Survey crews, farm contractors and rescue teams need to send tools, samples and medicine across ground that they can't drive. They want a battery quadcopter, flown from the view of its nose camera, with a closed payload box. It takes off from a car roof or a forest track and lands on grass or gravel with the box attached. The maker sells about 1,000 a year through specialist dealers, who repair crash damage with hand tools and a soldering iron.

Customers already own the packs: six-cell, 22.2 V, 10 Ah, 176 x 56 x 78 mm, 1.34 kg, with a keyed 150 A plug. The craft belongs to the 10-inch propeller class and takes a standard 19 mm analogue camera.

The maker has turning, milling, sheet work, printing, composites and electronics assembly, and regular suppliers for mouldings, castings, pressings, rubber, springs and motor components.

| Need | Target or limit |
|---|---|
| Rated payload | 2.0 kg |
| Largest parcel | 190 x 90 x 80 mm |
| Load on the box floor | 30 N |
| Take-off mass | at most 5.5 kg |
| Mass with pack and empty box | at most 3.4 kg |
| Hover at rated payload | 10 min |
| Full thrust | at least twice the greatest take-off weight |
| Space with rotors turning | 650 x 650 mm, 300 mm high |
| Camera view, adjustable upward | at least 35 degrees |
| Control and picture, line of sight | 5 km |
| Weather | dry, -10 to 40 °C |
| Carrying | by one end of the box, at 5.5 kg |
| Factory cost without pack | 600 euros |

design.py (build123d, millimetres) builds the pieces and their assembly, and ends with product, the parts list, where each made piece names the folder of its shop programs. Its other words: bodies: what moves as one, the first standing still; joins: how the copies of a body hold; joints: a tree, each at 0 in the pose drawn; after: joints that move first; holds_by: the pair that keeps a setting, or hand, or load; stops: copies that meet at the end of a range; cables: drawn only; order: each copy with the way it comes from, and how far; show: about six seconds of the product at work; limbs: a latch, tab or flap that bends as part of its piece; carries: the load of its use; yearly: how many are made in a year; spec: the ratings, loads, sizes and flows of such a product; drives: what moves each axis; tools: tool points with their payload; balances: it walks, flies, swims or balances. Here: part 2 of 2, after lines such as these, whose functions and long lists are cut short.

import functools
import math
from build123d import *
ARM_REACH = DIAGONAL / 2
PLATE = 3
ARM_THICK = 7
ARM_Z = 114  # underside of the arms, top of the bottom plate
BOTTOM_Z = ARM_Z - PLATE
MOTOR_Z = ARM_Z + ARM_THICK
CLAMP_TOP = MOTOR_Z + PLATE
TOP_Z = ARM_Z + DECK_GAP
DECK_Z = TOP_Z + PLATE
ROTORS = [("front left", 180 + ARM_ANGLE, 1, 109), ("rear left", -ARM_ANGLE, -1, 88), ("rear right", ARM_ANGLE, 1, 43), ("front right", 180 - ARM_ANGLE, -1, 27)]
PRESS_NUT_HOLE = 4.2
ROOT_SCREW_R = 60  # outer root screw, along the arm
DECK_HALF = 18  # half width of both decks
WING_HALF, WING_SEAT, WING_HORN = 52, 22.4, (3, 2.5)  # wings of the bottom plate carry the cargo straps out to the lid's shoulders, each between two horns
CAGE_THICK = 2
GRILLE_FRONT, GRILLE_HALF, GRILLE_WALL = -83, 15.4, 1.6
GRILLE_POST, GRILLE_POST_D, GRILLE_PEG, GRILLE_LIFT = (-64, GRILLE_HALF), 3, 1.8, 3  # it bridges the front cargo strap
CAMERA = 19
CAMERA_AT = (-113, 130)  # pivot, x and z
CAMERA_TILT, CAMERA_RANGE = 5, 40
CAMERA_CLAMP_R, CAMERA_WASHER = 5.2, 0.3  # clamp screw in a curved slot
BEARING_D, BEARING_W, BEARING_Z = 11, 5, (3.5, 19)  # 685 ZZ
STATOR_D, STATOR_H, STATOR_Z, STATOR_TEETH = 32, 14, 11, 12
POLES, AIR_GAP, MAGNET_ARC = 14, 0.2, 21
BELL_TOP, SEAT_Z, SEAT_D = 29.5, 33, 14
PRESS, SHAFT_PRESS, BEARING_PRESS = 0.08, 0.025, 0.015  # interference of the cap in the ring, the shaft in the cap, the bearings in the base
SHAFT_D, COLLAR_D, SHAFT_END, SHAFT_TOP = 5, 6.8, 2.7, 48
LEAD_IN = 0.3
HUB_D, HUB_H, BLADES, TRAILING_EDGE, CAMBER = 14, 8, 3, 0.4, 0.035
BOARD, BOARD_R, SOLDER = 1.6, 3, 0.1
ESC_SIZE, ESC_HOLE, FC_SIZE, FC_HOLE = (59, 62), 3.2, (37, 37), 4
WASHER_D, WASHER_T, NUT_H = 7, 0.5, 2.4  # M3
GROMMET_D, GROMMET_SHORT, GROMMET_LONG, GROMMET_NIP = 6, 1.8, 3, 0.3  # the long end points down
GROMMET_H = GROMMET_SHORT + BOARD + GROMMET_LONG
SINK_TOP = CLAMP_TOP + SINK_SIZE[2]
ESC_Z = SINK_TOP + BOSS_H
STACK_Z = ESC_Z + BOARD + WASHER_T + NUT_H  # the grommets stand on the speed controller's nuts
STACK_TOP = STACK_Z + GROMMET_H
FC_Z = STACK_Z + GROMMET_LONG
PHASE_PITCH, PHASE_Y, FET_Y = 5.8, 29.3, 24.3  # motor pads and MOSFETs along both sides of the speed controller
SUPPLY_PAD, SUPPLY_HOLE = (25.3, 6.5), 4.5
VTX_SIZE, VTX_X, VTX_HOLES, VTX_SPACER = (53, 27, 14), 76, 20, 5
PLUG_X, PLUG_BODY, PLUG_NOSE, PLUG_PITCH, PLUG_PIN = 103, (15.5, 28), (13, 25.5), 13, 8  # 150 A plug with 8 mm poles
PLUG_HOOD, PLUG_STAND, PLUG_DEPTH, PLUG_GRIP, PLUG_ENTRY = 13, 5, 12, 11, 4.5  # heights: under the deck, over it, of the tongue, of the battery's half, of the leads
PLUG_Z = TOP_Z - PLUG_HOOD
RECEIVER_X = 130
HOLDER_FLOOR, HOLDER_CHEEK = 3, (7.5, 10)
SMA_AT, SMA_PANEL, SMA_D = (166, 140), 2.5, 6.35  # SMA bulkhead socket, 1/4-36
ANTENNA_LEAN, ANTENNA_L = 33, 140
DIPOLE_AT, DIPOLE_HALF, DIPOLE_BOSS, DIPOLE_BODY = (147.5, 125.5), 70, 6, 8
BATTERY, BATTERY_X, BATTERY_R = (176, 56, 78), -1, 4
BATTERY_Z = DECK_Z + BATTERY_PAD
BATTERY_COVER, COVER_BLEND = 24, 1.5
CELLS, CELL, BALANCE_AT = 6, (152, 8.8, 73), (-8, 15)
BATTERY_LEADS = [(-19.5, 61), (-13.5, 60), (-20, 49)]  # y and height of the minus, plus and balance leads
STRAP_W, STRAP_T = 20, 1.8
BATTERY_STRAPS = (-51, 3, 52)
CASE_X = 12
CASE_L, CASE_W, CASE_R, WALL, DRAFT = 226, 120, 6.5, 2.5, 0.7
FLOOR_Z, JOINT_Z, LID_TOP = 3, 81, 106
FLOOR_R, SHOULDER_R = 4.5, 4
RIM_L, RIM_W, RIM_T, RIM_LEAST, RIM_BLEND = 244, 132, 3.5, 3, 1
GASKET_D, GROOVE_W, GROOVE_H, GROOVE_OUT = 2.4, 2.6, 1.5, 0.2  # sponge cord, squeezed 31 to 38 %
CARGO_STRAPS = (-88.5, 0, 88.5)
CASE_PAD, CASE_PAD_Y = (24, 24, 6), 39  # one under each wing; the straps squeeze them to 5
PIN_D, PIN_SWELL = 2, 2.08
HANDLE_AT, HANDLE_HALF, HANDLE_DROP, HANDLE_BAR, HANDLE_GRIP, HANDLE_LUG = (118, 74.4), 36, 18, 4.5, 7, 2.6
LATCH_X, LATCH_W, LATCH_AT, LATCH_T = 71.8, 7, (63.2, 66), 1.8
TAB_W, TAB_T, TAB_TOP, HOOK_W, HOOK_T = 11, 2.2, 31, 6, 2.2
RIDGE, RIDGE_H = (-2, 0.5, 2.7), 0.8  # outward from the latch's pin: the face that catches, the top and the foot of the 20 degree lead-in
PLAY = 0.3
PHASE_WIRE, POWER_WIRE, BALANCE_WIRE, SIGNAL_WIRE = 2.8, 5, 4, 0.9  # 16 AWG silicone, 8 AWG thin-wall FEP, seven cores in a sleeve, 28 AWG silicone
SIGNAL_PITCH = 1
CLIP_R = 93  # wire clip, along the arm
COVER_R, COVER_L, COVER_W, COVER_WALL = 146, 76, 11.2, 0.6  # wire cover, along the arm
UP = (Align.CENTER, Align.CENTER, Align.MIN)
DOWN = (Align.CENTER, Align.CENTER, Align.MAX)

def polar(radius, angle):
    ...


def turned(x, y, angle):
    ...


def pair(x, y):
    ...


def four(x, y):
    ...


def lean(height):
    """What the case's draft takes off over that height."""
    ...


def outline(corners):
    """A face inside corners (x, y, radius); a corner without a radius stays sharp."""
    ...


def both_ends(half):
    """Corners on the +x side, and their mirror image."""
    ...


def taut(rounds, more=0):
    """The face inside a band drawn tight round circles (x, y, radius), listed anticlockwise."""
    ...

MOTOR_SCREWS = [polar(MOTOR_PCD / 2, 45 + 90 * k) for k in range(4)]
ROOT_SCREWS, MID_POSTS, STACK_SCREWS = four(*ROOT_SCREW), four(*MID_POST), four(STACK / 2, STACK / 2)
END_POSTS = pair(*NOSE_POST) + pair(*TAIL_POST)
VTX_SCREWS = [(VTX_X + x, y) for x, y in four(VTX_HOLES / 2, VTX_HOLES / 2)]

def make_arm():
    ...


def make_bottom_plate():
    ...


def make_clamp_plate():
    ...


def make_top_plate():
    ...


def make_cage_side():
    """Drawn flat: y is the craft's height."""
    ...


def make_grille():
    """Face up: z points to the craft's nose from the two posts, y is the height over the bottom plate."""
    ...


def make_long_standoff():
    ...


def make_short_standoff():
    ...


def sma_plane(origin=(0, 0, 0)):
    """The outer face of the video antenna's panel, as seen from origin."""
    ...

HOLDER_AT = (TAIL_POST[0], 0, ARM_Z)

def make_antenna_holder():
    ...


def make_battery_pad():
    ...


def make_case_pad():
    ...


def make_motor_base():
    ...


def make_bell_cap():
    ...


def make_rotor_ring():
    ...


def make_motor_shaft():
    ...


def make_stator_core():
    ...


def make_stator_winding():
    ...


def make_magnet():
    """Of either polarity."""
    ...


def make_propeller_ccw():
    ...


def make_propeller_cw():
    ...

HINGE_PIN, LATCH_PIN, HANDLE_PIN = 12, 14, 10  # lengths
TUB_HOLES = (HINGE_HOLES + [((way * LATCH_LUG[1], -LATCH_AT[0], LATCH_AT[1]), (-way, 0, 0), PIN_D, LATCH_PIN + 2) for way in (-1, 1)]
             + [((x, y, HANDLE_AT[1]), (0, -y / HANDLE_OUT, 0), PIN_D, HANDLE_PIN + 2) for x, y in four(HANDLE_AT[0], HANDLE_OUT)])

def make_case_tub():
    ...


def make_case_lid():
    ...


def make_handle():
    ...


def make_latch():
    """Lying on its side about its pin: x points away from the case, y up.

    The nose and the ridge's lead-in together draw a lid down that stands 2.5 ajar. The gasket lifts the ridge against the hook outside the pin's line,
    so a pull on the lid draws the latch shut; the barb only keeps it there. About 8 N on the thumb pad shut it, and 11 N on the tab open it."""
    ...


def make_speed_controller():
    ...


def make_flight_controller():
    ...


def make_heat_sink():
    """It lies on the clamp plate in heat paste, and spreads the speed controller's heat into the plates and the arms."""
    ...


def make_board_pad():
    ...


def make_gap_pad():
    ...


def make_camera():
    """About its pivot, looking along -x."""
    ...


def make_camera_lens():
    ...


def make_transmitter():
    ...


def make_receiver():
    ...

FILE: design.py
def make_receiver_antenna():
    """Along z."""
    with BuildPart() as dipole:
        Cylinder(DIPOLE_BODY / 2, 2 * HOLDER_CHEEK[0] - 0.4)  # its shoulders lie between the holder's cheeks
        Cylinder(DIPOLE_BOSS / 2, 2 * HOLDER_CHEEK[1] + 2)
        Cylinder(1.1, 2 * DIPOLE_HALF - 2)
        with Locations((0, 0, DIPOLE_HALF - 9), (0, 0, 9 - DIPOLE_HALF)):  # end caps
            Cylinder(1.6, 18)
        ends = dipole.edges().group_by(Axis.Z)
        fillet(ends[0] + ends[-1], 1)
    return dipole.part


def make_video_antenna():
    """From the face of its panel, along z."""
    with BuildPart() as antenna:
        with BuildSketch(Plane.XZ):
            add(outline([(SMA_D / 2, 3.5), (4, 3.5), (4, 12), (2.6, 13), (2.6, 22), (1.7, 23), (1.7, ANTENNA_L - 24), (3, ANTENNA_L - 22), (3, ANTENNA_L - 18), (6.2, ANTENNA_L - 16, 1),
                         (6.2, ANTENNA_L - 12), (7, ANTENNA_L - 11.5), (7, ANTENNA_L, 3.5), (0, ANTENNA_L), (0, 8), (SMA_D / 2, 8)]))
        revolve(axis=Axis.Z)
    return antenna.part


def make_sma_socket():
    with BuildPart() as socket:
        Cylinder(SMA_D / 2, 8 + SMA_PANEL, align=UP)
        with BuildSketch():
            RegularPolygon(4, 6, major_radius=False)
        extrude(amount=-2)
        Cylinder(1.8, 7, align=DOWN)
    return socket.part


def make_panel_plug():
    """Male, standing on its hood, which shuts in the solder cups; the leads leave toward -x."""
    top = PLUG_HOOD + PLATE + PLUG_STAND
    with BuildPart() as plug:
        for size, height in ((PLUG_BODY, PLUG_HOOD), (PLUG_NOSE, top)):
            with BuildSketch():
                RectangleRounded(*size, 1.5)
            extrude(amount=height)
        chamfer(plug.edges().group_by(Axis.Z)[-1], LEAD_IN)
        extrude(plug_tongue().moved(Location((0, 0, top))), -PLUG_DEPTH - 0.5, mode=Mode.SUBTRACT)
        with Locations(*[(*p, top - PLUG_DEPTH - 0.5) for p in pair(0, PLUG_PITCH / 2)]):  # slit contact pins
            Cylinder((PLUG_PIN + SHAFT_PRESS) / 2, PLUG_DEPTH - 1, align=UP)
        with Locations(*[(*p, PLUG_ENTRY) for p in pair(-PLUG_BODY[0] / 2, PLUG_PITCH / 2)]):
            Cylinder(POWER_WIRE / 2 + 0.1, 8, rotation=(0, 90, 0), mode=Mode.SUBTRACT)
    return plug.part


def plug_tongue():
    """Two corners are cut off, so that the plug goes in one way only."""
    x, y = PLUG_NOSE[0] / 2 - 1, PLUG_NOSE[1] / 2 - 1
    return outline(both_ends([(x, -y), (x, y - 2.5), (x - 2.5, y)]))


def make_battery_plug():
    with BuildPart() as plug:
        with BuildSketch():
            RectangleRounded(*PLUG_BODY, 1.5)
        extrude(amount=PLUG_GRIP)
        extrude(plug_tongue(), -PLUG_DEPTH)
        with Locations(*pair(0, PLUG_PITCH / 2)):
            Cylinder(PLUG_PIN / 2, PLUG_DEPTH, align=DOWN, mode=Mode.SUBTRACT)
    return plug.part


def make_grommet():
    with BuildPart() as grommet:
        Cylinder(GROMMET_D / 2, GROMMET_H, align=UP)
        with BuildSketch(Plane.XY.offset(GROMMET_LONG)):
            Circle(GROMMET_D / 2)
            Circle(FC_HOLE / 2, mode=Mode.SUBTRACT)
        extrude(amount=BOARD, mode=Mode.SUBTRACT)
        Hole(3.1 / 2)
    return grommet.part


def make_wire_clip():
    with BuildPart() as clip:
        with BuildSketch(Plane.YZ):
            add(outline(both_ends([(7, 0), (7, PHASE_WIRE + 1.1, 1)])))
            Rectangle(3 * PHASE_WIRE + 0.6, PHASE_WIRE + 0.3, align=(Align.CENTER, Align.MIN), mode=Mode.SUBTRACT)
        extrude(amount=7, both=True)
    return clip.part


def make_wire_cover():
    width, height = 3 * PHASE_WIRE + 0.6, PHASE_WIRE + 0.3
    side, top = width / 2 + COVER_WALL, height + COVER_WALL
    with BuildPart() as cover:
        with BuildSketch(Plane.YZ):
            add(outline(both_ends([(COVER_W / 2, 0), (COVER_W / 2, COVER_WALL), (side, COVER_WALL), (side, top, 1.5)])))
            add(outline(both_ends([(width / 2, 0), (width / 2, height, 1.5 - COVER_WALL)])), mode=Mode.SUBTRACT)
        extrude(amount=COVER_L / 2, both=True)
    return cover.part


def make_battery_wrap():
    """The sleeve round the cells, between the end covers; like them it stands on z = 0."""
    length, width, height = BATTERY
    with BuildPart() as wrap:
        with BuildSketch(Plane.YZ):
            with Locations((0, height / 2)):
                RectangleRounded(width, height, BATTERY_R)
                Rectangle(CELLS * CELL[1], CELL[2], mode=Mode.SUBTRACT)
        extrude(amount=length / 2 - BATTERY_COVER, both=True)
    return wrap.part


def battery_cover(taper, reach):
    """At the pack's front end, narrowing by taper over reach."""
    length, width, height = BATTERY
    with BuildPart() as cover:
        for x, less in ((0, taper), (reach, 0), (BATTERY_COVER - 0.5, 0), (BATTERY_COVER, 0.5)):
            with BuildSketch(Plane.YZ.offset(x - length / 2)):
                with Locations((0, height / 2)):
                    RectangleRounded(width - 2 * less, height - 2 * less, BATTERY_R + less / 3)
        loft(ruled=True)
        fillet(cover.edges().group_by(Axis.X)[0], COVER_BLEND)
        with Locations((0, 0, height / 2)):
            Box(CELL[0], CELLS * CELL[1], CELL[2], mode=Mode.SUBTRACT)
    return cover.part


def make_battery_front_cover():
    with BuildPart() as cover:
        add(battery_cover(5, 11))
        with BuildSketch(Plane.YZ.offset(-BATTERY[0] / 2)):  # sunk panel
            add(outline(both_ends([(11, 12, 8), (18.5, 20, 8), (18.5, 59, 8)])))
        extrude(amount=2, mode=Mode.SUBTRACT)
        chamfer(cover.faces().sort_by(Axis.X)[0].inner_wires()[0].edges(), 0.8)
    return cover.part


def make_battery_rear_cover():
    with BuildPart() as cover:
        add(battery_cover(3.5, 7), rotation=(0, 0, 180))
        with Locations((BATTERY[0] / 2, *BALANCE_AT)):  # pocket for the balance plug
            Box(12, 18, 5, mode=Mode.SUBTRACT)
        with Locations(*[(BATTERY[0] / 2, *lead) for lead in BATTERY_LEADS]):
            Cylinder(POWER_WIRE / 2 + 0.2, 2 * BATTERY_COVER, rotation=(0, 90, 0), mode=Mode.SUBTRACT)
    return cover.part


def make_battery_cell():
    with BuildPart() as cell:
        Box(*CELL)
        chamfer(cell.edges().filter_by(Axis.X), 1.5)
    return cell.part


def make_balance_plug():
    """Seven pins at 2.5 mm."""
    with BuildPart() as plug:
        Box(9, 18, 5, align=(Align.MIN, Align.CENTER, Align.CENTER))
    return plug.part


def strap(rounds, buckle):
    """A hook-and-loop strap round the x axis, with its ring between the two circles from number buckle on."""
    a, b = rounds[buckle], rounds[buckle + 1]
    along = (Vector(b[:2]) + Vector(b[2], 0) - Vector(a[:2]) - Vector(a[2], 0))
    at = Vector(a[0] + a[2] + STRAP_T, a[1]) + along * 0.75
    with BuildPart() as band:
        with BuildSketch(Plane.YZ):
            add(taut(rounds, STRAP_T))
            with Locations(Location(at, math.degrees(math.atan2(along.Y, along.X)))):  # the tail, laid back on the strap
                Rectangle(along.length * 0.6, 2 * STRAP_T, align=(Align.MAX, Align.CENTER))
            add(taut(rounds), mode=Mode.SUBTRACT)
        extrude(amount=STRAP_W / 2, both=True)
        with Locations((0, at.X + 1, at.Y)):  # ring
            Cylinder(2, STRAP_W + 4, rotation=(0, 90, 0))
    return band.part


def make_battery_strap():
    y, r = BATTERY[1] / 2 - BATTERY_R, BATTERY_R
    return strap(both_ends([(DECK_HALF - 0.2, TOP_Z + 0.2, 0.25), (y, BATTERY_Z + r, r), (y, BATTERY_Z + BATTERY[2] - r, r)]), 1)


def make_cargo_strap():
    floor = CASE_W / 2 - lean(JOINT_Z - FLOOR_Z - FLOOR_R) - FLOOR_R
    shoulder = CASE_W / 2 - lean(LID_TOP - JOINT_Z - SHOULDER_R) - SHOULDER_R
    rim = [(RIM_W / 2 - RIM_BLEND, JOINT_Z + way * (RIM_T - RIM_BLEND), RIM_BLEND) for way in (-1, 1)]
    return strap(both_ends([(floor, FLOOR_Z + FLOOR_R, FLOOR_R), *rim, (shoulder, LID_TOP - SHOULDER_R, SHOULDER_R), (WING_HALF - 1, ARM_Z - 1.1, 1.1)]), 0)


def make_lid_gasket():
    with BuildSketch() as line:
        RectangleRounded(CASE_L + 2 * GROOVE_OUT, CASE_W + 2 * GROOVE_OUT, CASE_R + GROOVE_OUT)
    path = line.wire()
    with BuildPart() as gasket:
        with BuildSketch(Plane(origin=path @ 0, z_dir=path % 0)):
            Circle(GASKET_D / 2)
        sweep(path=path)
    return gasket.part


# ---- Standard parts
def button_screw(length):
    """ISO 7380, M3."""
    with BuildPart() as screw:
        with BuildSketch(Plane.XZ):
            with BuildLine():
                Polyline((1.3, 1.65), (0, 1.65), (0, -length), (1.15, -length), (1.5, 0.35 - length), (1.5, 0), (2.85, 0), (2.85, 0.25))
                RadiusArc((2.85, 0.25), (1.3, 1.65), -3)
            make_face()
        revolve(axis=Axis.Z)
        with BuildSketch(Plane.XY.offset(1.65)):
            RegularPolygon(1, 6, major_radius=False)
        extrude(amount=-1.1, mode=Mode.SUBTRACT)
    return screw.part


def make_camera_screw():
    """ISO 4762, M2 x 6."""
    with BuildPart() as screw:
        Cylinder(1.9, 2, align=UP)
        Cylinder(1, 6, align=DOWN)
        with BuildSketch(Plane.XY.offset(2)):
            RegularPolygon(0.75, 6, major_radius=False)
        extrude(amount=-1.1, mode=Mode.SUBTRACT)
    return screw.part


def sleeve(outside, bore, length):
    with BuildPart() as ring:
        Cylinder(outside / 2, length, align=UP)
        Hole(bore / 2)
    return ring.part


def nut(bore, flats, height, collar=None, flange=None):
    with BuildPart() as body:
        with BuildSketch():
            RegularPolygon(flats / 2, 6, major_radius=False)
        extrude(amount=height)
        if collar:
            Cylinder(collar[0] / 2, collar[1], align=UP)
        if flange:
            Cylinder(flange / 2, 1, align=UP)
            with Locations((0, 0, 1)):
                Cone(flange / 2, flats / 2, 0.8, align=UP)
        Hole(bore / 2)
    return body.part


def make_press_nut():
    with BuildPart() as body:
        Cylinder(6.3 / 2, 1.5, align=UP)
        Cylinder(PRESS_NUT_HOLE / 2, 0.9, align=DOWN)
        Hole(3 / 2)
    return body.part


def grooved_pin(length):
    """ISO 8745: three grooves swell the half at z = 0, which bites in the lug; the plain half is the pivot."""
    with BuildPart() as pin:
        Cylinder(PIN_D / 2, length, align=UP)
        chamfer(pin.edges().group_by(Axis.Z)[-1], LEAD_IN)
        Cone(PIN_SWELL / 2, PIN_D / 2, length / 2, align=UP)
    return pin.part


def make_o_ring():
    with BuildPart() as ring:
        Torus(SHAFT_D / 2 + 0.5, 0.5)
    return ring.part


# ---- Places
def facing(origin, way):
    """Puts a piece's z axis along way."""
    return Plane(origin=origin, z_dir=way).location


MOTORS = [Location((*polar(ARM_REACH, angle), MOTOR_Z), (0, 0, angle)) for _, angle, _, _ in ROTORS]
BELLS = [Location((*polar(ARM_REACH, angle), MOTOR_Z), (0, 0, blade)) for _, angle, _, blade in ROTORS]
CAMERA_PLACE = Location((CAMERA_AT[0], 0, CAMERA_AT[1]), (0, CAMERA_TILT, 0))
CAMERA_SCREWS = [CAMERA_PLACE * facing((x, way * (CAMERA / 2 + CAGE_THICK), 0), (0, way, 0)) for way in (-1, 1) for x in (0, -CAMERA_CLAMP_R)]
CASE = Location((CASE_X, 0, 0))
FLIP = Rotation(180, 0, 0)
VTX_Z = ARM_Z + VTX_SPACER

if __name__ == "__main__":
    arm, cage, long_post, short_post = make_arm(), make_cage_side(), make_long_standoff(), make_short_standoff()
    base, cap, ring, shaft, core, winding, magnet = make_motor_base(), make_bell_cap(), make_rotor_ring(), make_motor_shaft(), make_stator_core(), make_stator_winding(), make_magnet()
    m3x6, m3x10, m3x12, m3x16, m3x20, m3x25 = (button_screw(length) for length in (6, 10, 12, 16, 20, 25))
    outer_ring, inner_ring = sleeve(BEARING_D, 7.3, BEARING_W), sleeve(6.9, SHAFT_D, BEARING_W)
    press_nut, plain_nut, lock_nut, flange_nut = make_press_nut(), nut(3, 5.5, NUT_H), nut(3, 5.5, NUT_H, collar=(5.2, 4)), nut(5, 8, 4.5, collar=(7.6, 6), flange=11.8)
    washer, o_ring, spacer, camera_screw = sleeve(WASHER_D, 3.2, WASHER_T), make_o_ring(), sleeve(6, 3.2, VTX_SPACER), make_camera_screw()
    grommet, clip, wire_cover, cell, handle, latch = make_grommet(), make_wire_clip(), make_wire_cover(), make_battery_cell(), make_handle(), make_latch()
    battery_strap, cargo_strap, camera_washer, gap_pad, case_pad = make_battery_strap(), make_cargo_strap(), sleeve(5, 2.2, CAMERA_WASHER), make_gap_pad(), make_case_pad()
    hinge_pin, latch_pin, handle_pin = (grooved_pin(length) for length in (HINGE_PIN, LATCH_PIN, HANDLE_PIN))
    assembly = Compound(children=[
        Pos(0, 0, BOTTOM_Z) * make_bottom_plate(),  # Bottom plate-1
        *[m * (FLIP if k % 2 else Pos(0, 0, -ARM_THICK)) * arm for k, m in enumerate(MOTORS)],  # Arm
        Pos(0, 0, MOTOR_Z) * make_clamp_plate(),  # Clamp plate-1
        Pos(0, 0, TOP_Z) * make_top_plate(),  # Top plate-1
        *[Pos(x, y, CLAMP_TOP) * press_nut for x, y in ROOT_SCREWS],  # Press nut
        *[Pos(x, y, BOTTOM_Z) * FLIP * m3x16 for x, y in ROOT_SCREWS],  # Outer root screw
        *[Pos(x, y, BOTTOM_Z) * FLIP * m3x20 for x, y in MID_POSTS],  # Inner root screw
        *[Pos(x, y, CLAMP_TOP) * short_post for x, y in MID_POSTS],  # Short standoff
        *[Pos(x, y, ARM_Z) * long_post for x, y in END_POSTS],  # Long standoff
        *[Pos(x, y, BOTTOM_Z) * FLIP * m3x10 for x, y in END_POSTS],  # Bottom screw
        *[Pos(x, y, DECK_Z) * m3x10 for x, y in END_POSTS + MID_POSTS],  # Deck screw
        *[Pos(0, y, 0) * Rotation(90, 0, 0) * cage for y in (-CAMERA / 2, CAMERA / 2 + CAGE_THICK)],  # Cage side
        Plane(origin=(GRILLE_POST[0], 0, ARM_Z), x_dir=(0, -1, 0), z_dir=(-1, 0, 0)).location * make_grille(),  # Grille-1
        CAMERA_PLACE * make_camera(),  # Camera-1
        CAMERA_PLACE * make_camera_lens(),  # Camera lens-1
        *[place * camera_washer for place in CAMERA_SCREWS],  # Camera washer
        *[place * Pos(0, 0, CAMERA_WASHER) * camera_screw for place in CAMERA_SCREWS],  # Camera screw
        *[m * base for m in MOTORS],  # Motor base
        *[m * Pos(x, y, -ARM_THICK) * FLIP * m3x12 for m in MOTORS for x, y in MOTOR_SCREWS],  # Motor screw
        *[m * core for m in MOTORS],  # Stator core
        *[m * winding for m in MOTORS],  # Stator winding
        *[m * Pos(0, 0, z) * outer_ring for m in MOTORS for z in BEARING_Z],  # Bearing outer ring
        *[m * Pos(0, 0, z) * inner_ring for m in MOTORS for z in BEARING_Z],  # Bearing inner ring
        *[b * shaft for b in BELLS],  # Motor shaft
        *[b * cap for b in BELLS],  # Bell cap
        *[b * ring for b in BELLS],  # Rotor ring
        *[b * Rotation(0, 0, 360 * k / POLES - MAGNET_ARC / 2) * magnet for b in BELLS for k in range(0, POLES, 2)],  # Magnet
        *[b * Rotation(0, 0, 360 * k / POLES - MAGNET_ARC / 2) * magnet for b in BELLS for k in range(1, POLES, 2)],  # South magnet
        *[b * Pos(0, 0, (SHAFT_END + BEARING_Z[0]) / 2) * o_ring for b in BELLS],  # Shaft O-ring
        *[b * Pos(0, 0, SHAFT_END) * FLIP * washer for b in BELLS],  # Shaft washer
        *[b * Pos(0, 0, SHAFT_END - WASHER_T) * FLIP * m3x6 for b in BELLS],  # Shaft screw
        *[b * Pos(0, 0, SEAT_Z) * make_propeller_ccw() for b in BELLS[0::2]],  # Propeller CCW
        *[b * Pos(0, 0, SEAT_Z) * make_propeller_cw() for b in BELLS[1::2]],  # Propeller CW
        *[b * Pos(0, 0, SEAT_Z + HUB_H) * flange_nut for b in BELLS],  # Propeller nut
        *[m * Pos(CLIP_R - ARM_REACH, 0, 0) * clip for m in MOTORS],  # Wire clip
        *[m * Pos(COVER_R - ARM_REACH, 0, 0) * wire_cover for m in MOTORS],  # Wire cover
        *[Pos(x, y, MOTOR_Z) * FLIP * m3x25 for x, y in STACK_SCREWS],  # Stack screw
        Pos(0, 0, CLAMP_TOP) * make_heat_sink(),  # Heat sink-1
        *[Pos(x, y, SINK_TOP) * gap_pad for x, y in pair(0, FET_Y)],  # Gap pad
        Pos(0, 0, SINK_TOP) * make_board_pad(),  # Board pad-1
        Pos(0, 0, ESC_Z) * make_speed_controller(),  # Speed controller-1
        *[Pos(x, y, ESC_Z + BOARD) * washer for x, y in STACK_SCREWS],  # Board washer
        *[Pos(x, y, ESC_Z + BOARD + WASHER_T) * plain_nut for x, y in STACK_SCREWS],  # Board nut
        *[Pos(x, y, STACK_Z) * grommet for x, y in STACK_SCREWS],  # Grommet
        Pos(0, 0, FC_Z) * make_flight_controller(),  # Flight controller-1
        *[Pos(x, y, STACK_TOP - GROMMET_NIP) * lock_nut for x, y in STACK_SCREWS],  # Stack nut
        Pos(VTX_X, 0, VTX_Z) * make_transmitter(),  # Video transmitter-1
        *[Pos(x, y, ARM_Z) * spacer for x, y in VTX_SCREWS],  # Transmitter spacer
        *[Pos(x, y, BOTTOM_Z) * FLIP * m3x12 for x, y in VTX_SCREWS],  # Transmitter screw
        Pos(HOLDER_AT) * make_antenna_holder(),  # Antenna holder-1
        Pos(RECEIVER_X, 0, ARM_Z + HOLDER_FLOOR) * make_receiver(),  # Receiver-1
        facing((DIPOLE_AT[0], 0, DIPOLE_AT[1]), (0, 1, 0)) * make_receiver_antenna(),  # Receiver antenna-1
        sma_plane().location * Pos(0, 0, -SMA_PANEL) * make_sma_socket(),  # SMA socket-1
        sma_plane().location * nut(SMA_D, 8, 2),  # SMA nut-1
        sma_plane().location * make_video_antenna(),  # Video antenna-1
        Pos(PLUG_X, 0, PLUG_Z) * make_panel_plug(),  # Panel plug-1
        Pos(0, 0, DECK_Z) * make_battery_pad(),  # Battery pad-1
        Pos(BATTERY_X, 0, BATTERY_Z) * make_battery_wrap(),  # Battery wrap-1
        Pos(BATTERY_X, 0, BATTERY_Z) * make_battery_front_cover(),  # Battery front cover-1
        Pos(BATTERY_X, 0, BATTERY_Z) * make_battery_rear_cover(),  # Battery rear cover-1
        *[Pos(BATTERY_X, (k - (CELLS - 1) / 2) * CELL[1], BATTERY_Z + BATTERY[2] / 2) * cell for k in range(CELLS)],  # Battery cell
        Pos(BATTERY_X, 0, BATTERY_Z) * Pos(BATTERY[0] / 2 - 6, *BALANCE_AT) * make_balance_plug(),  # Balance plug-1
        Pos(PLUG_X, 0, DECK_Z + PLUG_STAND) * make_battery_plug(),  # Battery plug-1
        *[Pos(x, 0, 0) * battery_strap for x in BATTERY_STRAPS],  # Battery strap
        *[CASE * Pos(x, y, BOTTOM_Z - CASE_PAD[2]) * case_pad for at in CARGO_STRAPS for x, y in pair(at, CASE_PAD_Y)],  # Case pad
        CASE * make_case_tub(),  # Case tub-1
        CASE * make_case_lid(),  # Case lid-1
        CASE * Pos(0, 0, JOINT_Z - GROOVE_H / 2) * make_lid_gasket(),  # Lid gasket-1
        *[CASE * facing(Vector(mouth) + Vector(way) * PLAY, way) * hinge_pin for mouth, way, _, _ in TUB_HOLES[:2]],  # Hinge pin
        *[CASE * Plane(origin=(way * LATCH_X, -LATCH_AT[0], LATCH_AT[1]), x_dir=(0, -1, 0), z_dir=(-1, 0, 0)).location * latch for way in (-1, 1)],  # Latch

        *[CASE * facing(mouth, way) * latch_pin for mouth, way, _, _ in TUB_HOLES[2:4]],  # Latch pin
        *[CASE * Plane(origin=(way * HANDLE_AT[0], 0, HANDLE_AT[1]), x_dir=(0, 1, 0), z_dir=(1, 0, 0)).location * handle for way in (-1, 1)],  # Handle
        *[CASE * facing(mouth, way) * handle_pin for mouth, way, _, _ in TUB_HOLES[4:]],  # Handle pin
        *[CASE * Pos(x, 0, 0) * cargo_strap for x in CARGO_STRAPS[::2]],  # End cargo strap
        CASE * Pos(CARGO_STRAPS[1], 0, 0) * cargo_strap,  # Middle cargo strap-1
    ])


# ---- The product
def copies(name, first, last=None):
    return [f"{name}-{k}" for k in range(first, (last or first) + 1)]


def thread(male, d, pitch, start, end):
    return {"male": male, "d": d, "pitch": pitch, "from": list(start), "to": list(end)}


def made(name, material, finish, **more):
    return {name: {"folder": name.lower().replace(" ", "_"), "material": material, "finish": finish, **more}}


def unit(bought, material, finish, grams, **more):
    return {"bought": bought, "material": material, "finish": finish, "grams": grams, **more}


def black(bought):
    return {"bought": bought, "finish": "blackened steel"}


def wire(d, finish, *points):
    """A cable on the frame through (place, direction) pairs; a third item names another body."""
    return {"d": d, "finish": finish, "through": [[p[2] if len(p) > 2 else "frame", [round(v, 2) for v in p[0]], [round(v, 3) for v in Vector(p[1]).normalized()]] for p in points]}


def loom(finishes, *points):
    """Signal wires side by side, at their plug's pitch."""
    def beside(k, place, way, *body):
        return (Vector(place) + Vector(0, 0, 1).cross(Vector(way)).normalized() * (k - (len(finishes) - 1) / 2) * SIGNAL_PITCH, way, *body)

    return [wire(SIGNAL_WIRE, f"{finish} rubber", *[beside(k, *point) for point in points]) for k, finish in enumerate(finishes)]


def battery_lead(k):
    """From the cells' tabs out through the rear cover."""
    y, z = BATTERY_LEADS[k]
    return [((x, y, BATTERY_Z + z), (1, 0, 0)) for x in (BATTERY_X + CELL[0] / 2, BATTERY_BACK)]


def supply_lead(way):
    """From the panel plug's hood, in a bow that leaves slack, to its hole in the speed controller."""
    return [((PLUG_X - PLUG_BODY[0] / 2 + 3, way * PLUG_PITCH / 2, PLUG_Z + PLUG_ENTRY), (-1, 0, 0)), ((90, way * PLUG_PITCH / 2, PLUG_Z + PLUG_ENTRY), (-1, 0, 0)), ((66, way * 4, 143), (-1, 0, 0)),
            ((SUPPLY_PAD[0] + 1, way * SUPPLY_PAD[1], ESC_Z + BOARD + POWER_WIRE / 2), (-1, 0, -0.1))]


def phase_wire(k, lane):
    """One of motor k's three leads, from its winding along the arm to its pad."""
    angle = ROTORS[k][1]
    sx, sy = (math.copysign(1, v) for v in polar(1, angle))
    side, low = lane * sx * sy * (PHASE_WIRE + 0.1), PHASE_WIRE / 2 + 0.1

    def on_arm(u, z, rise=0, fan=1):
        return (*turned(u, side * fan, angle), MOTOR_Z + z), (*turned(-1, 0, angle), rise)

    pad = ((sx * (1.5 - lane) * PHASE_PITCH, sy * PHASE_Y, ESC_Z + BOARD + low), (-0.8 * sx, -sy, 0))
    return wire(PHASE_WIRE, "black rubber", on_arm(ARM_REACH - 11.5, 7.6, -0.9), on_arm(ARM_REACH - 27, low), on_arm(CLIP_R + 8, low), on_arm(CLIP_R - 8, low), on_arm(ROOT_SCREW_R + 1, 9, 0.1, 1.35), pad)


def magnets(k):
    """Bell k's seven north and seven south poles."""
    return [copies(name, POLES // 2 * k + 1, POLES // 2 * (k + 1)) for name in ("Magnet", "South magnet")]


def rotor_copies(k):
    north, south = magnets(k)
    hand = "Propeller CCW" if ROTORS[k][2] > 0 else "Propeller CW"
    return ([f"{name}-{k + 1}" for name in ("Motor shaft", "Bell cap", "Rotor ring", "Shaft O-ring", "Shaft washer", "Shaft screw", "Propeller nut")]
            + copies("Bearing inner ring", 2 * k + 1, 2 * k + 2) + north + south + [f"{hand}-{k // 2 + 1}"])


def motor_joins(k):
    n = k + 1
    return ([[f"Stator core-{n}", f"Motor base-{n}", "glue"], [f"Motor shaft-{n}", f"Bell cap-{n}", "press"], [f"Rotor ring-{n}", f"Bell cap-{n}", "press"], [f"Wire clip-{n}", f"Arm-{n}", "glue"],
             [f"Wire cover-{n}", f"Arm-{n}", "glue"], [f"Shaft screw-{n}", f"Motor shaft-{n}", "glue"]]  # thread lock
            + [[ring, f"Motor base-{n}", "press"] for ring in copies("Bearing outer ring", 2 * n - 1, 2 * n)]
            + [[ring, f"Motor shaft-{n}", "press"] for ring in copies("Bearing inner ring", 2 * n - 1, 2 * n)]
            + [[magnet, f"Rotor ring-{n}", "glue"] for poles in magnets(k) for magnet in poles])


ABOVE, BELOW = [0, 0, 1], [0, 0, -1]


def put(names, way=None, travel=30, **more):
    return {"put": names, **({"from": list(way), "travel": travel} if way else {}), **more}


def motor_steps(k):
    # the north poles go into every second seat, then the south poles between them
    # the shaft goes through the upper bearing on a tube anvil that comes up through the empty lower seat;
    # the lower bearing follows under a flat sleeve that bears on both its rings, with the base and the shaft's top backed, so that no force crosses the balls
    n = k + 1
    lower, upper = ([f"Bearing outer ring-{m}", f"Bearing inner ring-{m}"] for m in (2 * n - 1, 2 * n))
    bell = [put([f"Bell cap-{n}"]), put([f"Motor shaft-{n}"], BELOW, 30), put([f"Rotor ring-{n}"], BELOW, 30), *[put(poles, BELOW, 30) for poles in magnets(k)]]
    motor = [put([f"Motor base-{n}"]), put(upper, ABOVE, 15), put([f"Stator core-{n}", f"Stator winding-{n}"], ABOVE, 25),
             {"group": f"bell {n}", "steps": bell}, put([f"@bell {n}"], ABOVE, 35), put(lower, BELOW, 15),
             put([f"Shaft O-ring-{n}"], BELOW, 10), put([f"Shaft washer-{n}"], BELOW, 10), put([f"Shaft screw-{n}"], BELOW, 15)]
    return [{"group": f"motor {n}", "steps": motor}, put([f"@motor {n}"], ABOVE, 20), put(copies("Motor screw", 4 * n - 3, 4 * n), BELOW, 15)]


CARBON, PACK, STATOR = "#3a3a3c plastic", "lithium polymer battery pack 6S, 22.2 V, 10 Ah, 75C, with balance lead", "wound stator of brushless motor 3214, 12 slots, 900 KV, 22.2 V, 65 A"
ARC_MAGNET = "neodymium arc magnet N48SH, 14 x 6.2 x 1.5, magnetised through its thickness"
FPV_CAMERA = "analogue FPV camera 19 x 19, 2.1 mm lens, 5 to 20 V, 0.5 W"
ANTENNA_WAY = list(sma_plane().z_dir)
BATTERY_BACK = BATTERY_X + BATTERY[0] / 2
PLUG_TOP, SOCKET_Z = DECK_Z + PLUG_STAND + PLUG_GRIP, FC_Z + BOARD + 1.5
# y of the signal sockets: speed controller and camera at the front edge, transmitter and receiver at the back
ESC_SOCKET_Y, CAMERA_SOCKET_Y, VTX_SOCKET_Y, RECEIVER_SOCKET_Y = 3.5, -6.5, -4.5, 4.5
FC_EDGE = FC_SIZE[0] / 2
CAMERA_SOCKET = CAMERA_PLACE * Pos(6, 0, -4)
HANDLE_RANGE, LATCH_RANGE = (-5, 99), (0, 165)
HOOK_ROOT, HOOK_BEND = (4, 15.5), 8.5

product = {
    "name": "10-inch FPV cargo quadcopter",
    "yearly": 1000,
    "pieces": {
        **made("Arm", "aluminium 7075-T6", "grey anodised"),
        **made("Bottom plate", "aluminium 6061-T6", "black anodised"),
        **made("Clamp plate", "aluminium 6061-T6", "black anodised"),
        **made("Top plate", "phenolic laminate", CARBON),
        **made("Cage side", "phenolic laminate", CARBON),
        **made("Grille", "ABS", "black plastic"),
        **made("Long standoff", "aluminium 6061-T6", "grey anodised"),
        **made("Short standoff", "aluminium 6061-T6", "grey anodised"),
        **made("Motor base", "aluminium 6061-T6", "grey anodised"),
        **made("Bell cap", "aluminium 7075-T6", "black anodised"),
        **made("Rotor ring", "free-cutting steel 11SMnPb30", "#38383a paint"),
        **made("Motor shaft", "stainless steel 420", "stainless steel"),
        **made("Propeller CCW", "PA6-GF30", "black plastic"),
        **made("Propeller CW", "PA6-GF30", "black plastic"),
        **made("Speed controller", "FR4", "black plastic"),
        **made("Flight controller", "FR4", "black plastic"),
        **made("Heat sink", "aluminium 6061-T6", "black anodised"),
        **made("Gap pad", "silicone", "grey rubber"),  # both pads: soft filled silicone, 6 W/m K, insulating
        **made("Board pad", "silicone", "grey rubber"),
        **made("Antenna holder", "PA12", "black plastic"),
        **made("Battery pad", "rubber", "black rubber"),
        **made("Case pad", "foam", "black foam"),
        **made("Case tub", "PP", "#434345 plastic"),  # impact copolymer, for landings in frost
        **made("Case lid", "PP", "#434345 plastic"),  # impact copolymer
        **made("Handle", "PA6-GF30", "black plastic"),
        **made("Latch", "acetal (POM)", "black plastic"),
        "Press nut": {"bought": "CLINCH M3"},
        "Outer root screw": black("ISO7380 M3x16"),
        "Inner root screw": black("ISO7380 M3x20"),
        "Bottom screw": {"bought": "ISO7380 M3x10"},
        "Deck screw": {"bought": "ISO7380 M3x10"},
        "Motor screw": {"bought": "ISO7380 M3x12"},
        "Transmitter screw": {"bought": "ISO7380 M3x12"},
        "Shaft screw": black("ISO7380 M3x6"),
        "Stack screw": black("ISO7380 M3x25"),
        "Camera screw": black("ISO4762 M2x6"),
        "Camera washer": black("ISO7089 M2"),
        "Board washer": {"bought": "ISO7089 M3"},
        "Board nut": {"bought": "ISO4032 M3"},
        "Stack nut": {"bought": "ISO10511 M3"},
        "Shaft washer": {"bought": "ISO7089 M3"},
        "Shaft O-ring": {"bought": "ORING 5x1"},
        "Bearing outer ring": {"bought": "BEARING 685"},
        "Bearing inner ring": {"bought": "BEARING 685"},
        "Propeller nut": unit("flange lock nut M5 with nylon insert, low, class 8, zinc plated", "steel", "zinc steel", 1.8, threads=[thread(False, 5, 0.8, (0, 0, 0), (0, 0, 6))]),
        "Stator core": unit(STATOR, "electrical steel", "steel", 42),
        "Stator winding": unit(STATOR, "copper", "#5a3018 paint", 18),
        "Magnet": unit(f"{ARC_MAGNET}, north pole inward", "neodymium", "nickel", 0.96),
        "South magnet": unit(f"{ARC_MAGNET}, south pole inward, end marked", "neodymium", "nickel", 0.96),
        "Wire clip": unit("self-adhesive wire clip, 3 x 2.8 mm", "nylon", "#d9cf8c plastic", 0.4),
        "Wire cover": unit("self-adhesive wire cover, 3 x 2.8 mm, 76 long", "PVC", "black plastic", 1.1),
        "Grommet": unit("silicone damping grommet M3 for a 4 mm hole", "silicone", "red rubber", 0.15),
        "Camera": unit(FPV_CAMERA, "ABS", "black plastic", 4.5, threads=[thread(False, 2, 0.4, (x, way * CAMERA / 2, 0), (x, way * (CAMERA / 2 - 5), 0)) for x in (0, -CAMERA_CLAMP_R) for way in (-1, 1)]),
        "Camera lens": unit(FPV_CAMERA, "glass", "#9a9690 plastic", 0.5),
        "Video transmitter": unit("video transmitter 5.8 GHz, 3 W, 7 to 36 V, finned case", "aluminium", "black anodised", 19, threads=[thread(False, 3, 0.5, (x, y, 0), (x, y, 5.5)) for x, y in four(VTX_HOLES / 2, VTX_HOLES / 2)]),
        "Transmitter spacer": unit("aluminium round spacer M3 x 5, plain, outside 6", "aluminium", "plain aluminium", 0.27),
        "Receiver": unit("radio receiver 915 MHz, 5 V, 0.5 W, sleeved", "FR4", "black plastic", 0.6),
        "Receiver antenna": unit("T antenna 915 MHz", "PVC", "black plastic", 4),
        "SMA socket": unit("SMA bulkhead socket on an MMCX pigtail", "brass", "brass", 3.5, threads=[thread(True, SMA_D, 0.706, (0, 0, 0), (0, 0, 8 + SMA_PANEL))]),
        "SMA nut": unit("SMA panel nut 1/4-36", "brass", "brass", 0.4, threads=[thread(False, SMA_D, 0.706, (0, 0, 0), (0, 0, 2))]),
        "Video antenna": unit("antenna 5.8 GHz, right-hand circular, 140 mm, SMA", "ABS", "black plastic", 11, threads=[thread(False, SMA_D, 0.706, (0, 0, 3.5), (0, 0, 8))]),
        "Panel plug": unit("anti-spark plug, two 8 mm poles, keyed, angled hood, 150 A, 300 A for 10 s", "nylon", "black plastic", 21),
        "Battery plug": unit("anti-spark cable socket, two 8 mm poles, keyed, 150 A, 300 A for 10 s", "nylon", "black plastic", 18),
        "Battery wrap": unit(PACK, "PVC", "#2a2a2c plastic", 41),
        "Battery front cover": unit(PACK, "PVC", "#2a2a2c plastic", 24),
        "Battery rear cover": unit(PACK, "PVC", "#2a2a2c plastic", 24),
        "Battery cell": unit(PACK, "lithium polymer", "plain aluminium", 206),
        "Balance plug": unit(PACK, "nylon", "white plastic", 1),
        "Battery strap": unit("hook-and-loop strap 20 x 350 with ring", "fabric", "#222224 fabric", 8),
        "End cargo strap": unit("hook-and-loop strap 20 x 500 with ring", "fabric", "#222224 fabric", 12),
        "Middle cargo strap": unit("hook-and-loop strap 20 x 500 with ring", "fabric", "#222224 fabric", 12),
        "Lid gasket": unit("closed-cell silicone sponge cord 2.4 mm, endless", "foam", "black foam", 1.3),
        "Hinge pin": unit("grooved pin 2 x 12, ISO 8745", "stainless steel", "stainless steel", 0.3),
        "Latch pin": unit("grooved pin 2 x 14, ISO 8745", "stainless steel", "stainless steel", 0.35),
        "Handle pin": unit("grooved pin 2 x 10, ISO 8745", "stainless steel", "stainless steel", 0.25),
    },
    "bodies": {
        "frame": ["Bottom plate-1"],
        **{f"{name} rotor": rotor_copies(k) for k, (name, _, _, _) in enumerate(ROTORS)},
        "camera": ["Camera-1", "Camera lens-1", *copies("Camera washer", 1, 4), *copies("Camera screw", 1, 4)],
        "front handle": ["Handle-1"], "rear handle": ["Handle-2"], "front latch": ["Latch-1"], "rear latch": ["Latch-2"],
    },
    "joins": [
        *[[name, "Clamp plate-1", "press"] for name in copies("Press nut", 1, 4)],
        *[join for k in range(4) for join in motor_joins(k)],
        *[[screw, "Camera-1", "glue"] for screw in copies("Camera screw", 1, 4)],  # a locking patch on the thread, which lets the tilt be set again
        ["Camera lens-1", "Camera-1", "glue"], ["Receiver-1", "Antenna holder-1", "glue"], ["Receiver antenna-1", "Antenna holder-1", "snap"], ["Battery plug-1", "Panel plug-1", "press"],
        *[[name, "Battery wrap-1", "glue"] for name in ["Battery front cover-1", "Battery rear cover-1", *copies("Battery cell", 1, CELLS)]],
        ["Battery pad-1", "Top plate-1", "glue"], *[[pad, "Bottom plate-1", "glue"] for pad in copies("Case pad", 1, 6)], *[[pad, "Heat sink-1", "glue"] for pad in [*copies("Gap pad", 1, 2), "Board pad-1"]],
        *[[pin, "Case tub-1", "press"] for pin in copies("Hinge pin", 1, 2) + copies("Latch pin", 1, 2) + copies("Handle pin", 1, 4)],
        *[[band, held, "tie"] for band in copies("Battery strap", 1, 3) for held in ("Battery wrap-1", "Top plate-1")],
        *[[band, held, "tie"] for band in ("End cargo strap-1", "End cargo strap-2", "Middle cargo strap-1") for held in ("Case tub-1", "Bottom plate-1")],
    ],
    "joints": [
        *[{"name": f"{name} rotor", "type": "hinge", "on": "frame", "moves": f"{name} rotor", "at": [*polar(ARM_REACH, angle), MOTOR_Z + STATOR_Z], "axis": [0, 0, 1]} for name, angle, _, _ in ROTORS],
        {"name": "camera tilt", "type": "hinge", "on": "frame", "moves": "camera", "at": [CAMERA_AT[0], 0, CAMERA_AT[1]], "axis": [0, 1, 0], "range": [-CAMERA_TILT, CAMERA_RANGE - CAMERA_TILT],
         "holds_by": ["Camera screw-2", "Cage side-1"]},
        *[{"name": f"{end} handle", "type": "hinge", "on": "frame", "moves": f"{end} handle", "at": [CASE_X + way * HANDLE_AT[0], 0, HANDLE_AT[1]], "axis": [0, -way, 0], "range": list(HANDLE_RANGE), "holds_by": "hand"}
          for end, way in (("front", -1), ("rear", 1))],
        *[{"name": f"{end} latch", "type": "hinge", "on": "frame", "moves": f"{end} latch", "at": [CASE_X + way * LATCH_X, -LATCH_AT[0], LATCH_AT[1]], "axis": [1, 0, 0], "range": list(LATCH_RANGE),
           "after": {f"{end} latch hook": HOOK_BEND}, "holds_by": [f"Latch-{n}", "Case lid-1"]} for n, end, way in ((1, "front", -1), (2, "rear", 1))],
    ],
    # a pull on the latch's tab bends its stem and lifts the barb over the lid's ridge; the whole stem bends, not one point of it
    "limbs": [{"name": f"{end} latch hook", "of": f"Latch-{n}", "box": [[-10, HOOK_ROOT[1], -TAB_W], [9, TAB_TOP + 2, TAB_W]],
               "at": [CASE_X + way * LATCH_X, -LATCH_AT[0] - HOOK_ROOT[0], LATCH_AT[1] + HOOK_ROOT[1]], "axis": [1, 0, 0], "range": [0, HOOK_BEND]} for n, end, way in ((1, "front", -1), (2, "rear", 1))],
    "stops": [{"joint": "camera tilt", "at": at, "between": ["Camera screw-2", "Cage side-1"]} for at in (-CAMERA_TILT, CAMERA_RANGE - CAMERA_TILT)],
    "drives": [{"joint": f"{name} rotor", "by": [f"Stator core-{k + 1}", f"Rotor ring-{k + 1}"], "rated": 0.44, "peak": 0.62, "speed": 900 * 22.2 * 6, "brake": False} for k, (name, _, _, _) in enumerate(ROTORS)],
    "tools": [{"on": "Case tub-1", "at": [CASE_X, 0, FLOOR_Z + WALL], "payload_kg": 2}],
    "balances": True,
    "carries": [{"on": ["Case tub-1"], "newtons": 30}],
    # Rails
    #   VBAT  22.2 V (25.2 V full) from the pack, 43 A in a loaded hover, 140 A held, 240 A for 10 s: pack, 150 A plug, two 8 AWG leads (41 W/m held, 4 K/s at the peak), speed controller
    #         40 V MOSFETs and 35 V capacitors behind a 32.5 V clamp; the board loses 6 W in a hover and 25 W at the held current
    #         pads, heat sink and clamp plate lead that into the arms and the bottom plate: the MOSFETs rise 53 K in a slow climb (25 W/m2 K in the bay, 60 under the rotors, hot motors)
    #         a thermistor at each bridge reports by telemetry; from 95 C at any of them the flight controller eases all four motors together
    #         the flight controller reads the shunts and the pack's voltage: it limits the sum of the four motors to those currents, and calls for landing at 21 V
    #         a 2 A fuse guards its own feed; the motors' supply still needs one by the plug, which opens only on a short
    #   10 V  0.1 A and 3.3 V 0.2 A, step-down converters on the speed controller: gate drivers and their processors
    #   12 V  2.5 A, step-down converter on the flight controller: video transmitter
    #   5 V   3 A, step-down converter on the flight controller: camera, receiver; 3.3 V 0.6 A from it: processor, sensors, memory, overlay chip
    # Consumers
    #   four motors: one three-phase bridge each on the speed controller, 60 A, by three 16 AWG leads; no brakes, and no encoders: comparators read the back-EMF against a star point
    #   speed controller to flight controller: eight-wire flat cable with VBAT, ground, current, telemetry and four throttles
    #   camera: three wires to the flight controller; transmitter: five wires, with a ground of its own for the video, and coax to its antenna; receiver: four wires to a serial port, and coax to its antenna
    #   the flight controller's sockets have 3, 4, 5, 6 and 8 pins, so that no two leads can be swapped
    #   inertial sensor and barometer: on the flight controller; no fan
    #   stop: the radio's arming switch or its failsafe turns the bridges off; the battery plug isolates, and goes in last
    "cables": [
        *[phase_wire(k, lane) for k in range(4) for lane in (-1, 0, 1)],
        wire(POWER_WIRE, "black rubber", *battery_lead(0), ((107, -19.5, 219.5), (1, 0, 0)), ((125, -19, 201), (0, 0.1, -1)), ((116.5, -14, 183), (-1, 0.45, -1)), ((PLUG_X + 1, -PLUG_PITCH / 2, PLUG_TOP - 1), (-0.6, 0.35, -1))),
        wire(POWER_WIRE, "#a01828 rubber", *battery_lead(1), ((100, -13.5, 216), (1, 0, 0)), ((117, -11, 199), (0, 0.3, -1)), ((112, -3.5, 183), (-0.55, 0.6, -1)), ((PLUG_X + 1, PLUG_PITCH / 2, PLUG_TOP - 1), (-0.35, 0.4, -1))),
        wire(BALANCE_WIRE, "#501820 rubber", *battery_lead(2), ((103.5, -20, 188), (0, 0, -1)), ((BATTERY_BACK + 3, -14, BATTERY_Z + BALANCE_AT[1]), (-1, 0.3, -0.35))),
        wire(POWER_WIRE, "black rubber", *supply_lead(-1)),
        wire(POWER_WIRE, "#a01828 rubber", *supply_lead(1)),
        wire(1, "white rubber", ((-ESC_SIZE[0] / 2 + 0.5, 0, ESC_Z + BOARD + 1.2), (-1, 0, 0)), ((-34.5, ESC_SOCKET_Y / 4, FC_Z - 0.6), (0, 0.2, 1)), ((-29, ESC_SOCKET_Y * 0.7, SOCKET_Z + 0.5), (1, 0.15, 0)),
             ((-FC_EDGE + 0.5, ESC_SOCKET_Y, SOCKET_Z - 0.3), (1, 0, 0))),
        *loom(("green", "black", "red"), (tuple(CAMERA_SOCKET.position), (1, 0, -0.1), "camera"), ((-94, 2, 119.5), (1, 0, -0.2)), ((GRILLE_FRONT, 0, ARM_Z + GRILLE_LIFT + 1.5), (1, 0, 0)), ((-64, -3, 128), (1, -0.2, 0.9)),
              ((-42, CAMERA_SOCKET_Y, SOCKET_Z), (1, 0, 0)), ((-FC_EDGE + 0.5, CAMERA_SOCKET_Y, SOCKET_Z - 0.3), (1, 0, 0))),
        *loom(("red", "black", "yellow", "black", "white"), ((FC_EDGE - 0.5, VTX_SOCKET_Y, SOCKET_Z - 0.3), (1, 0, 0)), ((39, -11.5, 142), (1, -0.7, -0.1)), ((52, -23, 128), (0.7, -0.3, -1)), ((VTX_X - 16, -VTX_SIZE[1] / 2 + 1, VTX_Z + 6), (0.1, 1, 0))),
        *loom(("red", "black", "yellow", "white"), ((FC_EDGE - 0.5, RECEIVER_SOCKET_Y, SOCKET_Z - 0.3), (1, 0, 0)), ((39, 11, 142), (1, 0.5, -0.1)), ((62, 16.5, 136), (1, 0, -0.35)), ((100, 16.5, 125), (1, 0, -0.2)),
              ((108, 10.5, 123), (0.4, -1, -0.2)), ((116, 4, 121), (1, -0.1, -0.25)), ((RECEIVER_X - 6, 3.5, ARM_Z + HOLDER_FLOOR + 1.5), (1, 0, -0.1))),
        wire(2, "#b08060 rubber", ((VTX_X + VTX_SIZE[0] / 2 - 1, 0, VTX_Z + 6), (1, 0, 0)), ((130, -4, 122), (1, 0, -0.1)), ((147, -3, 119.6), (1, 0.1, 0)), (tuple(sma_plane().from_local_coords((0, 0, -SMA_PANEL - 7))), ANTENNA_WAY)),
        wire(1.1, "black rubber", ((RECEIVER_X + 4.5, 0, ARM_Z + HOLDER_FLOOR + 2.7), (1, 0.1, 0.2)), ((DIPOLE_AT[0] - DIPOLE_BODY / 2, 2, DIPOLE_AT[1] - 1), (1, 0, 0.5))),
    ],
    "order": [
        put(["Bottom plate-1"]),
        put(["Arm-1", "Arm-3"], ABOVE, 15), put(["Arm-2", "Arm-4"], ABOVE, 15),
        {"group": "clamp", "steps": [put(["Clamp plate-1"]), put(copies("Press nut", 1, 4), ABOVE, 10)]}, put(["@clamp"], ABOVE, 15),
        put(copies("Outer root screw", 1, 4), BELOW, 25), put(copies("Inner root screw", 1, 4), BELOW, 25), put(copies("Short standoff", 1, 4), ABOVE, 15),
        put(copies("Long standoff", 1, 4), ABOVE, 15), put(copies("Bottom screw", 1, 4), BELOW, 15),
        *[step for k in range(4) for step in motor_steps(k)],
        put(["Heat sink-1"], ABOVE, 30), put(copies("Stack screw", 1, 4), BELOW, 40), put(copies("Gap pad", 1, 2), ABOVE, 10), put(["Board pad-1"], ABOVE, 25),
        put(["Speed controller-1"], ABOVE, 30), put(copies("Board washer", 1, 4), ABOVE, 20), put(copies("Board nut", 1, 4), ABOVE, 20),
        put(copies("Wire clip", 1, 4), ABOVE, 10), put(copies("Wire cover", 1, 4), ABOVE, 10),
        put(copies("Transmitter spacer", 1, 4), ABOVE, 10), put(["Video transmitter-1"], ABOVE, 30), put(copies("Transmitter screw", 1, 4), BELOW, 15),
        {"group": "tail", "steps": [put(["Antenna holder-1"]), put(["SMA socket-1"], [-v for v in ANTENNA_WAY], 25), put(["SMA nut-1"], ANTENNA_WAY, 12), put(["Receiver-1"], ABOVE, 25),
                                    put(["Receiver antenna-1"], BELOW, 12)]}, put(["@tail"], ABOVE, 45),
        put(["Video antenna-1"], ANTENNA_WAY, 15),
        put(["Panel plug-1"], ABOVE, 25),  # its leads and the motors' are soldered now, with the speed controller open from above
        {"group": "flight controller", "steps": [put(["Flight controller-1"]), put(copies("Grommet", 1, 4), ABOVE, 10)]}, put(["@flight controller"], ABOVE, 25),
        put(copies("Stack nut", 1, 4), ABOVE, 12),
        put(copies("Cage side", 1, 2), ABOVE, 15), put(["Camera-1", "Camera lens-1"], (-1, 0, 0), 35),
        *[put(copies(name, n), (0, way, 0), 12) for n, way in enumerate((-1, -1, 1, 1), 1) for name in ("Camera washer", "Camera screw")],
        put(["Grille-1"], ABOVE, 40), put(["Top plate-1"], ABOVE, 25),  # nothing is wired to the top plate
        put(copies("Deck screw", 1, 8), ABOVE, 15), put(["Battery pad-1"], ABOVE, 10), put(copies("Case pad", 1, 6), BELOW, 10),
        {"group": "case", "steps": [
            put(["Case tub-1"]), put(["Lid gasket-1"], ABOVE, 10), put(["Handle-1"], (-1, 0, 0), 15), put(["Handle-2"], (1, 0, 0), 15),
            put(["Handle pin-1", "Handle pin-3"], (0, -1, 0), 12), put(["Handle pin-2", "Handle pin-4"], (0, 1, 0), 12),
            put(["Case lid-1"], ABOVE, 20), put(["Hinge pin-1"], (-1, 0, 0), 16), put(["Hinge pin-2"], (1, 0, 0), 16),
            put(copies("Latch", 1, 2), path=[[0, 0, RIDGE_H + 0.1], [0, -18, 0]]), put(["Latch pin-1"], (-1, 0, 0), 18), put(["Latch pin-2"], (1, 0, 0), 18)]},
        put(["@case"], BELOW, 30),
        put(["End cargo strap-1", "End cargo strap-2", "Middle cargo strap-1"], in_place="threaded"),
        {"group": "battery", "steps": [put(["Battery wrap-1"]), *[put([name], (1, 0, 0), 160) for name in copies("Battery cell", 1, CELLS)],
                                       put(["Battery front cover-1"], (-1, 0, 0), 25), put(["Battery rear cover-1"], (1, 0, 0), 25), put(["Balance plug-1"], (1, 0, 0), 12)]},
        put(["@battery"], ABOVE, 30), put(copies("Battery strap", 1, 3), in_place="threaded"),
        put(copies("Propeller CCW", 1, 2) + copies("Propeller CW", 1, 2), ABOVE, 20), put(copies("Propeller nut", 1, 4), ABOVE, 12),
        put(["Battery plug-1"], ABOVE, 15),
    ],
    "show": [
        {"move": {"camera tilt": 25}, "seconds": 1},
        {"move": {f"{name} rotor": 360 * sense for name, _, sense, _ in ROTORS}, "seconds": 1.5},
        {"move": {f"{name} rotor": 2520 * sense for name, _, sense, _ in ROTORS}, "seconds": 3, "steady": True},
        {"move": {"camera tilt": 0}, "seconds": 0.7},
    ],
    # 1,200 g of craft and 1,335 g of battery; the case's 350 g is an estimate
    "spec": {"grams": 2885, "volts": 22.2, "run_hours": 0.17,
             # a rotor at full throttle; the craft at its take-off mass, lifted by one handle
             "loads": [{"on": "Motor base-1", "newtons": 40, "way": ABOVE, "at": [*polar(ARM_REACH, ROTORS[0][1]), MOTOR_Z]}, {"joint": "front left rotor", "newton_metres": 0.62},
                       {"on": "Handle-1", "newtons": 55, "way": BELOW, "at": [CASE_X - HANDLE_AT[0], 0, HANDLE_AT[1] - HANDLE_DROP]}]},
}
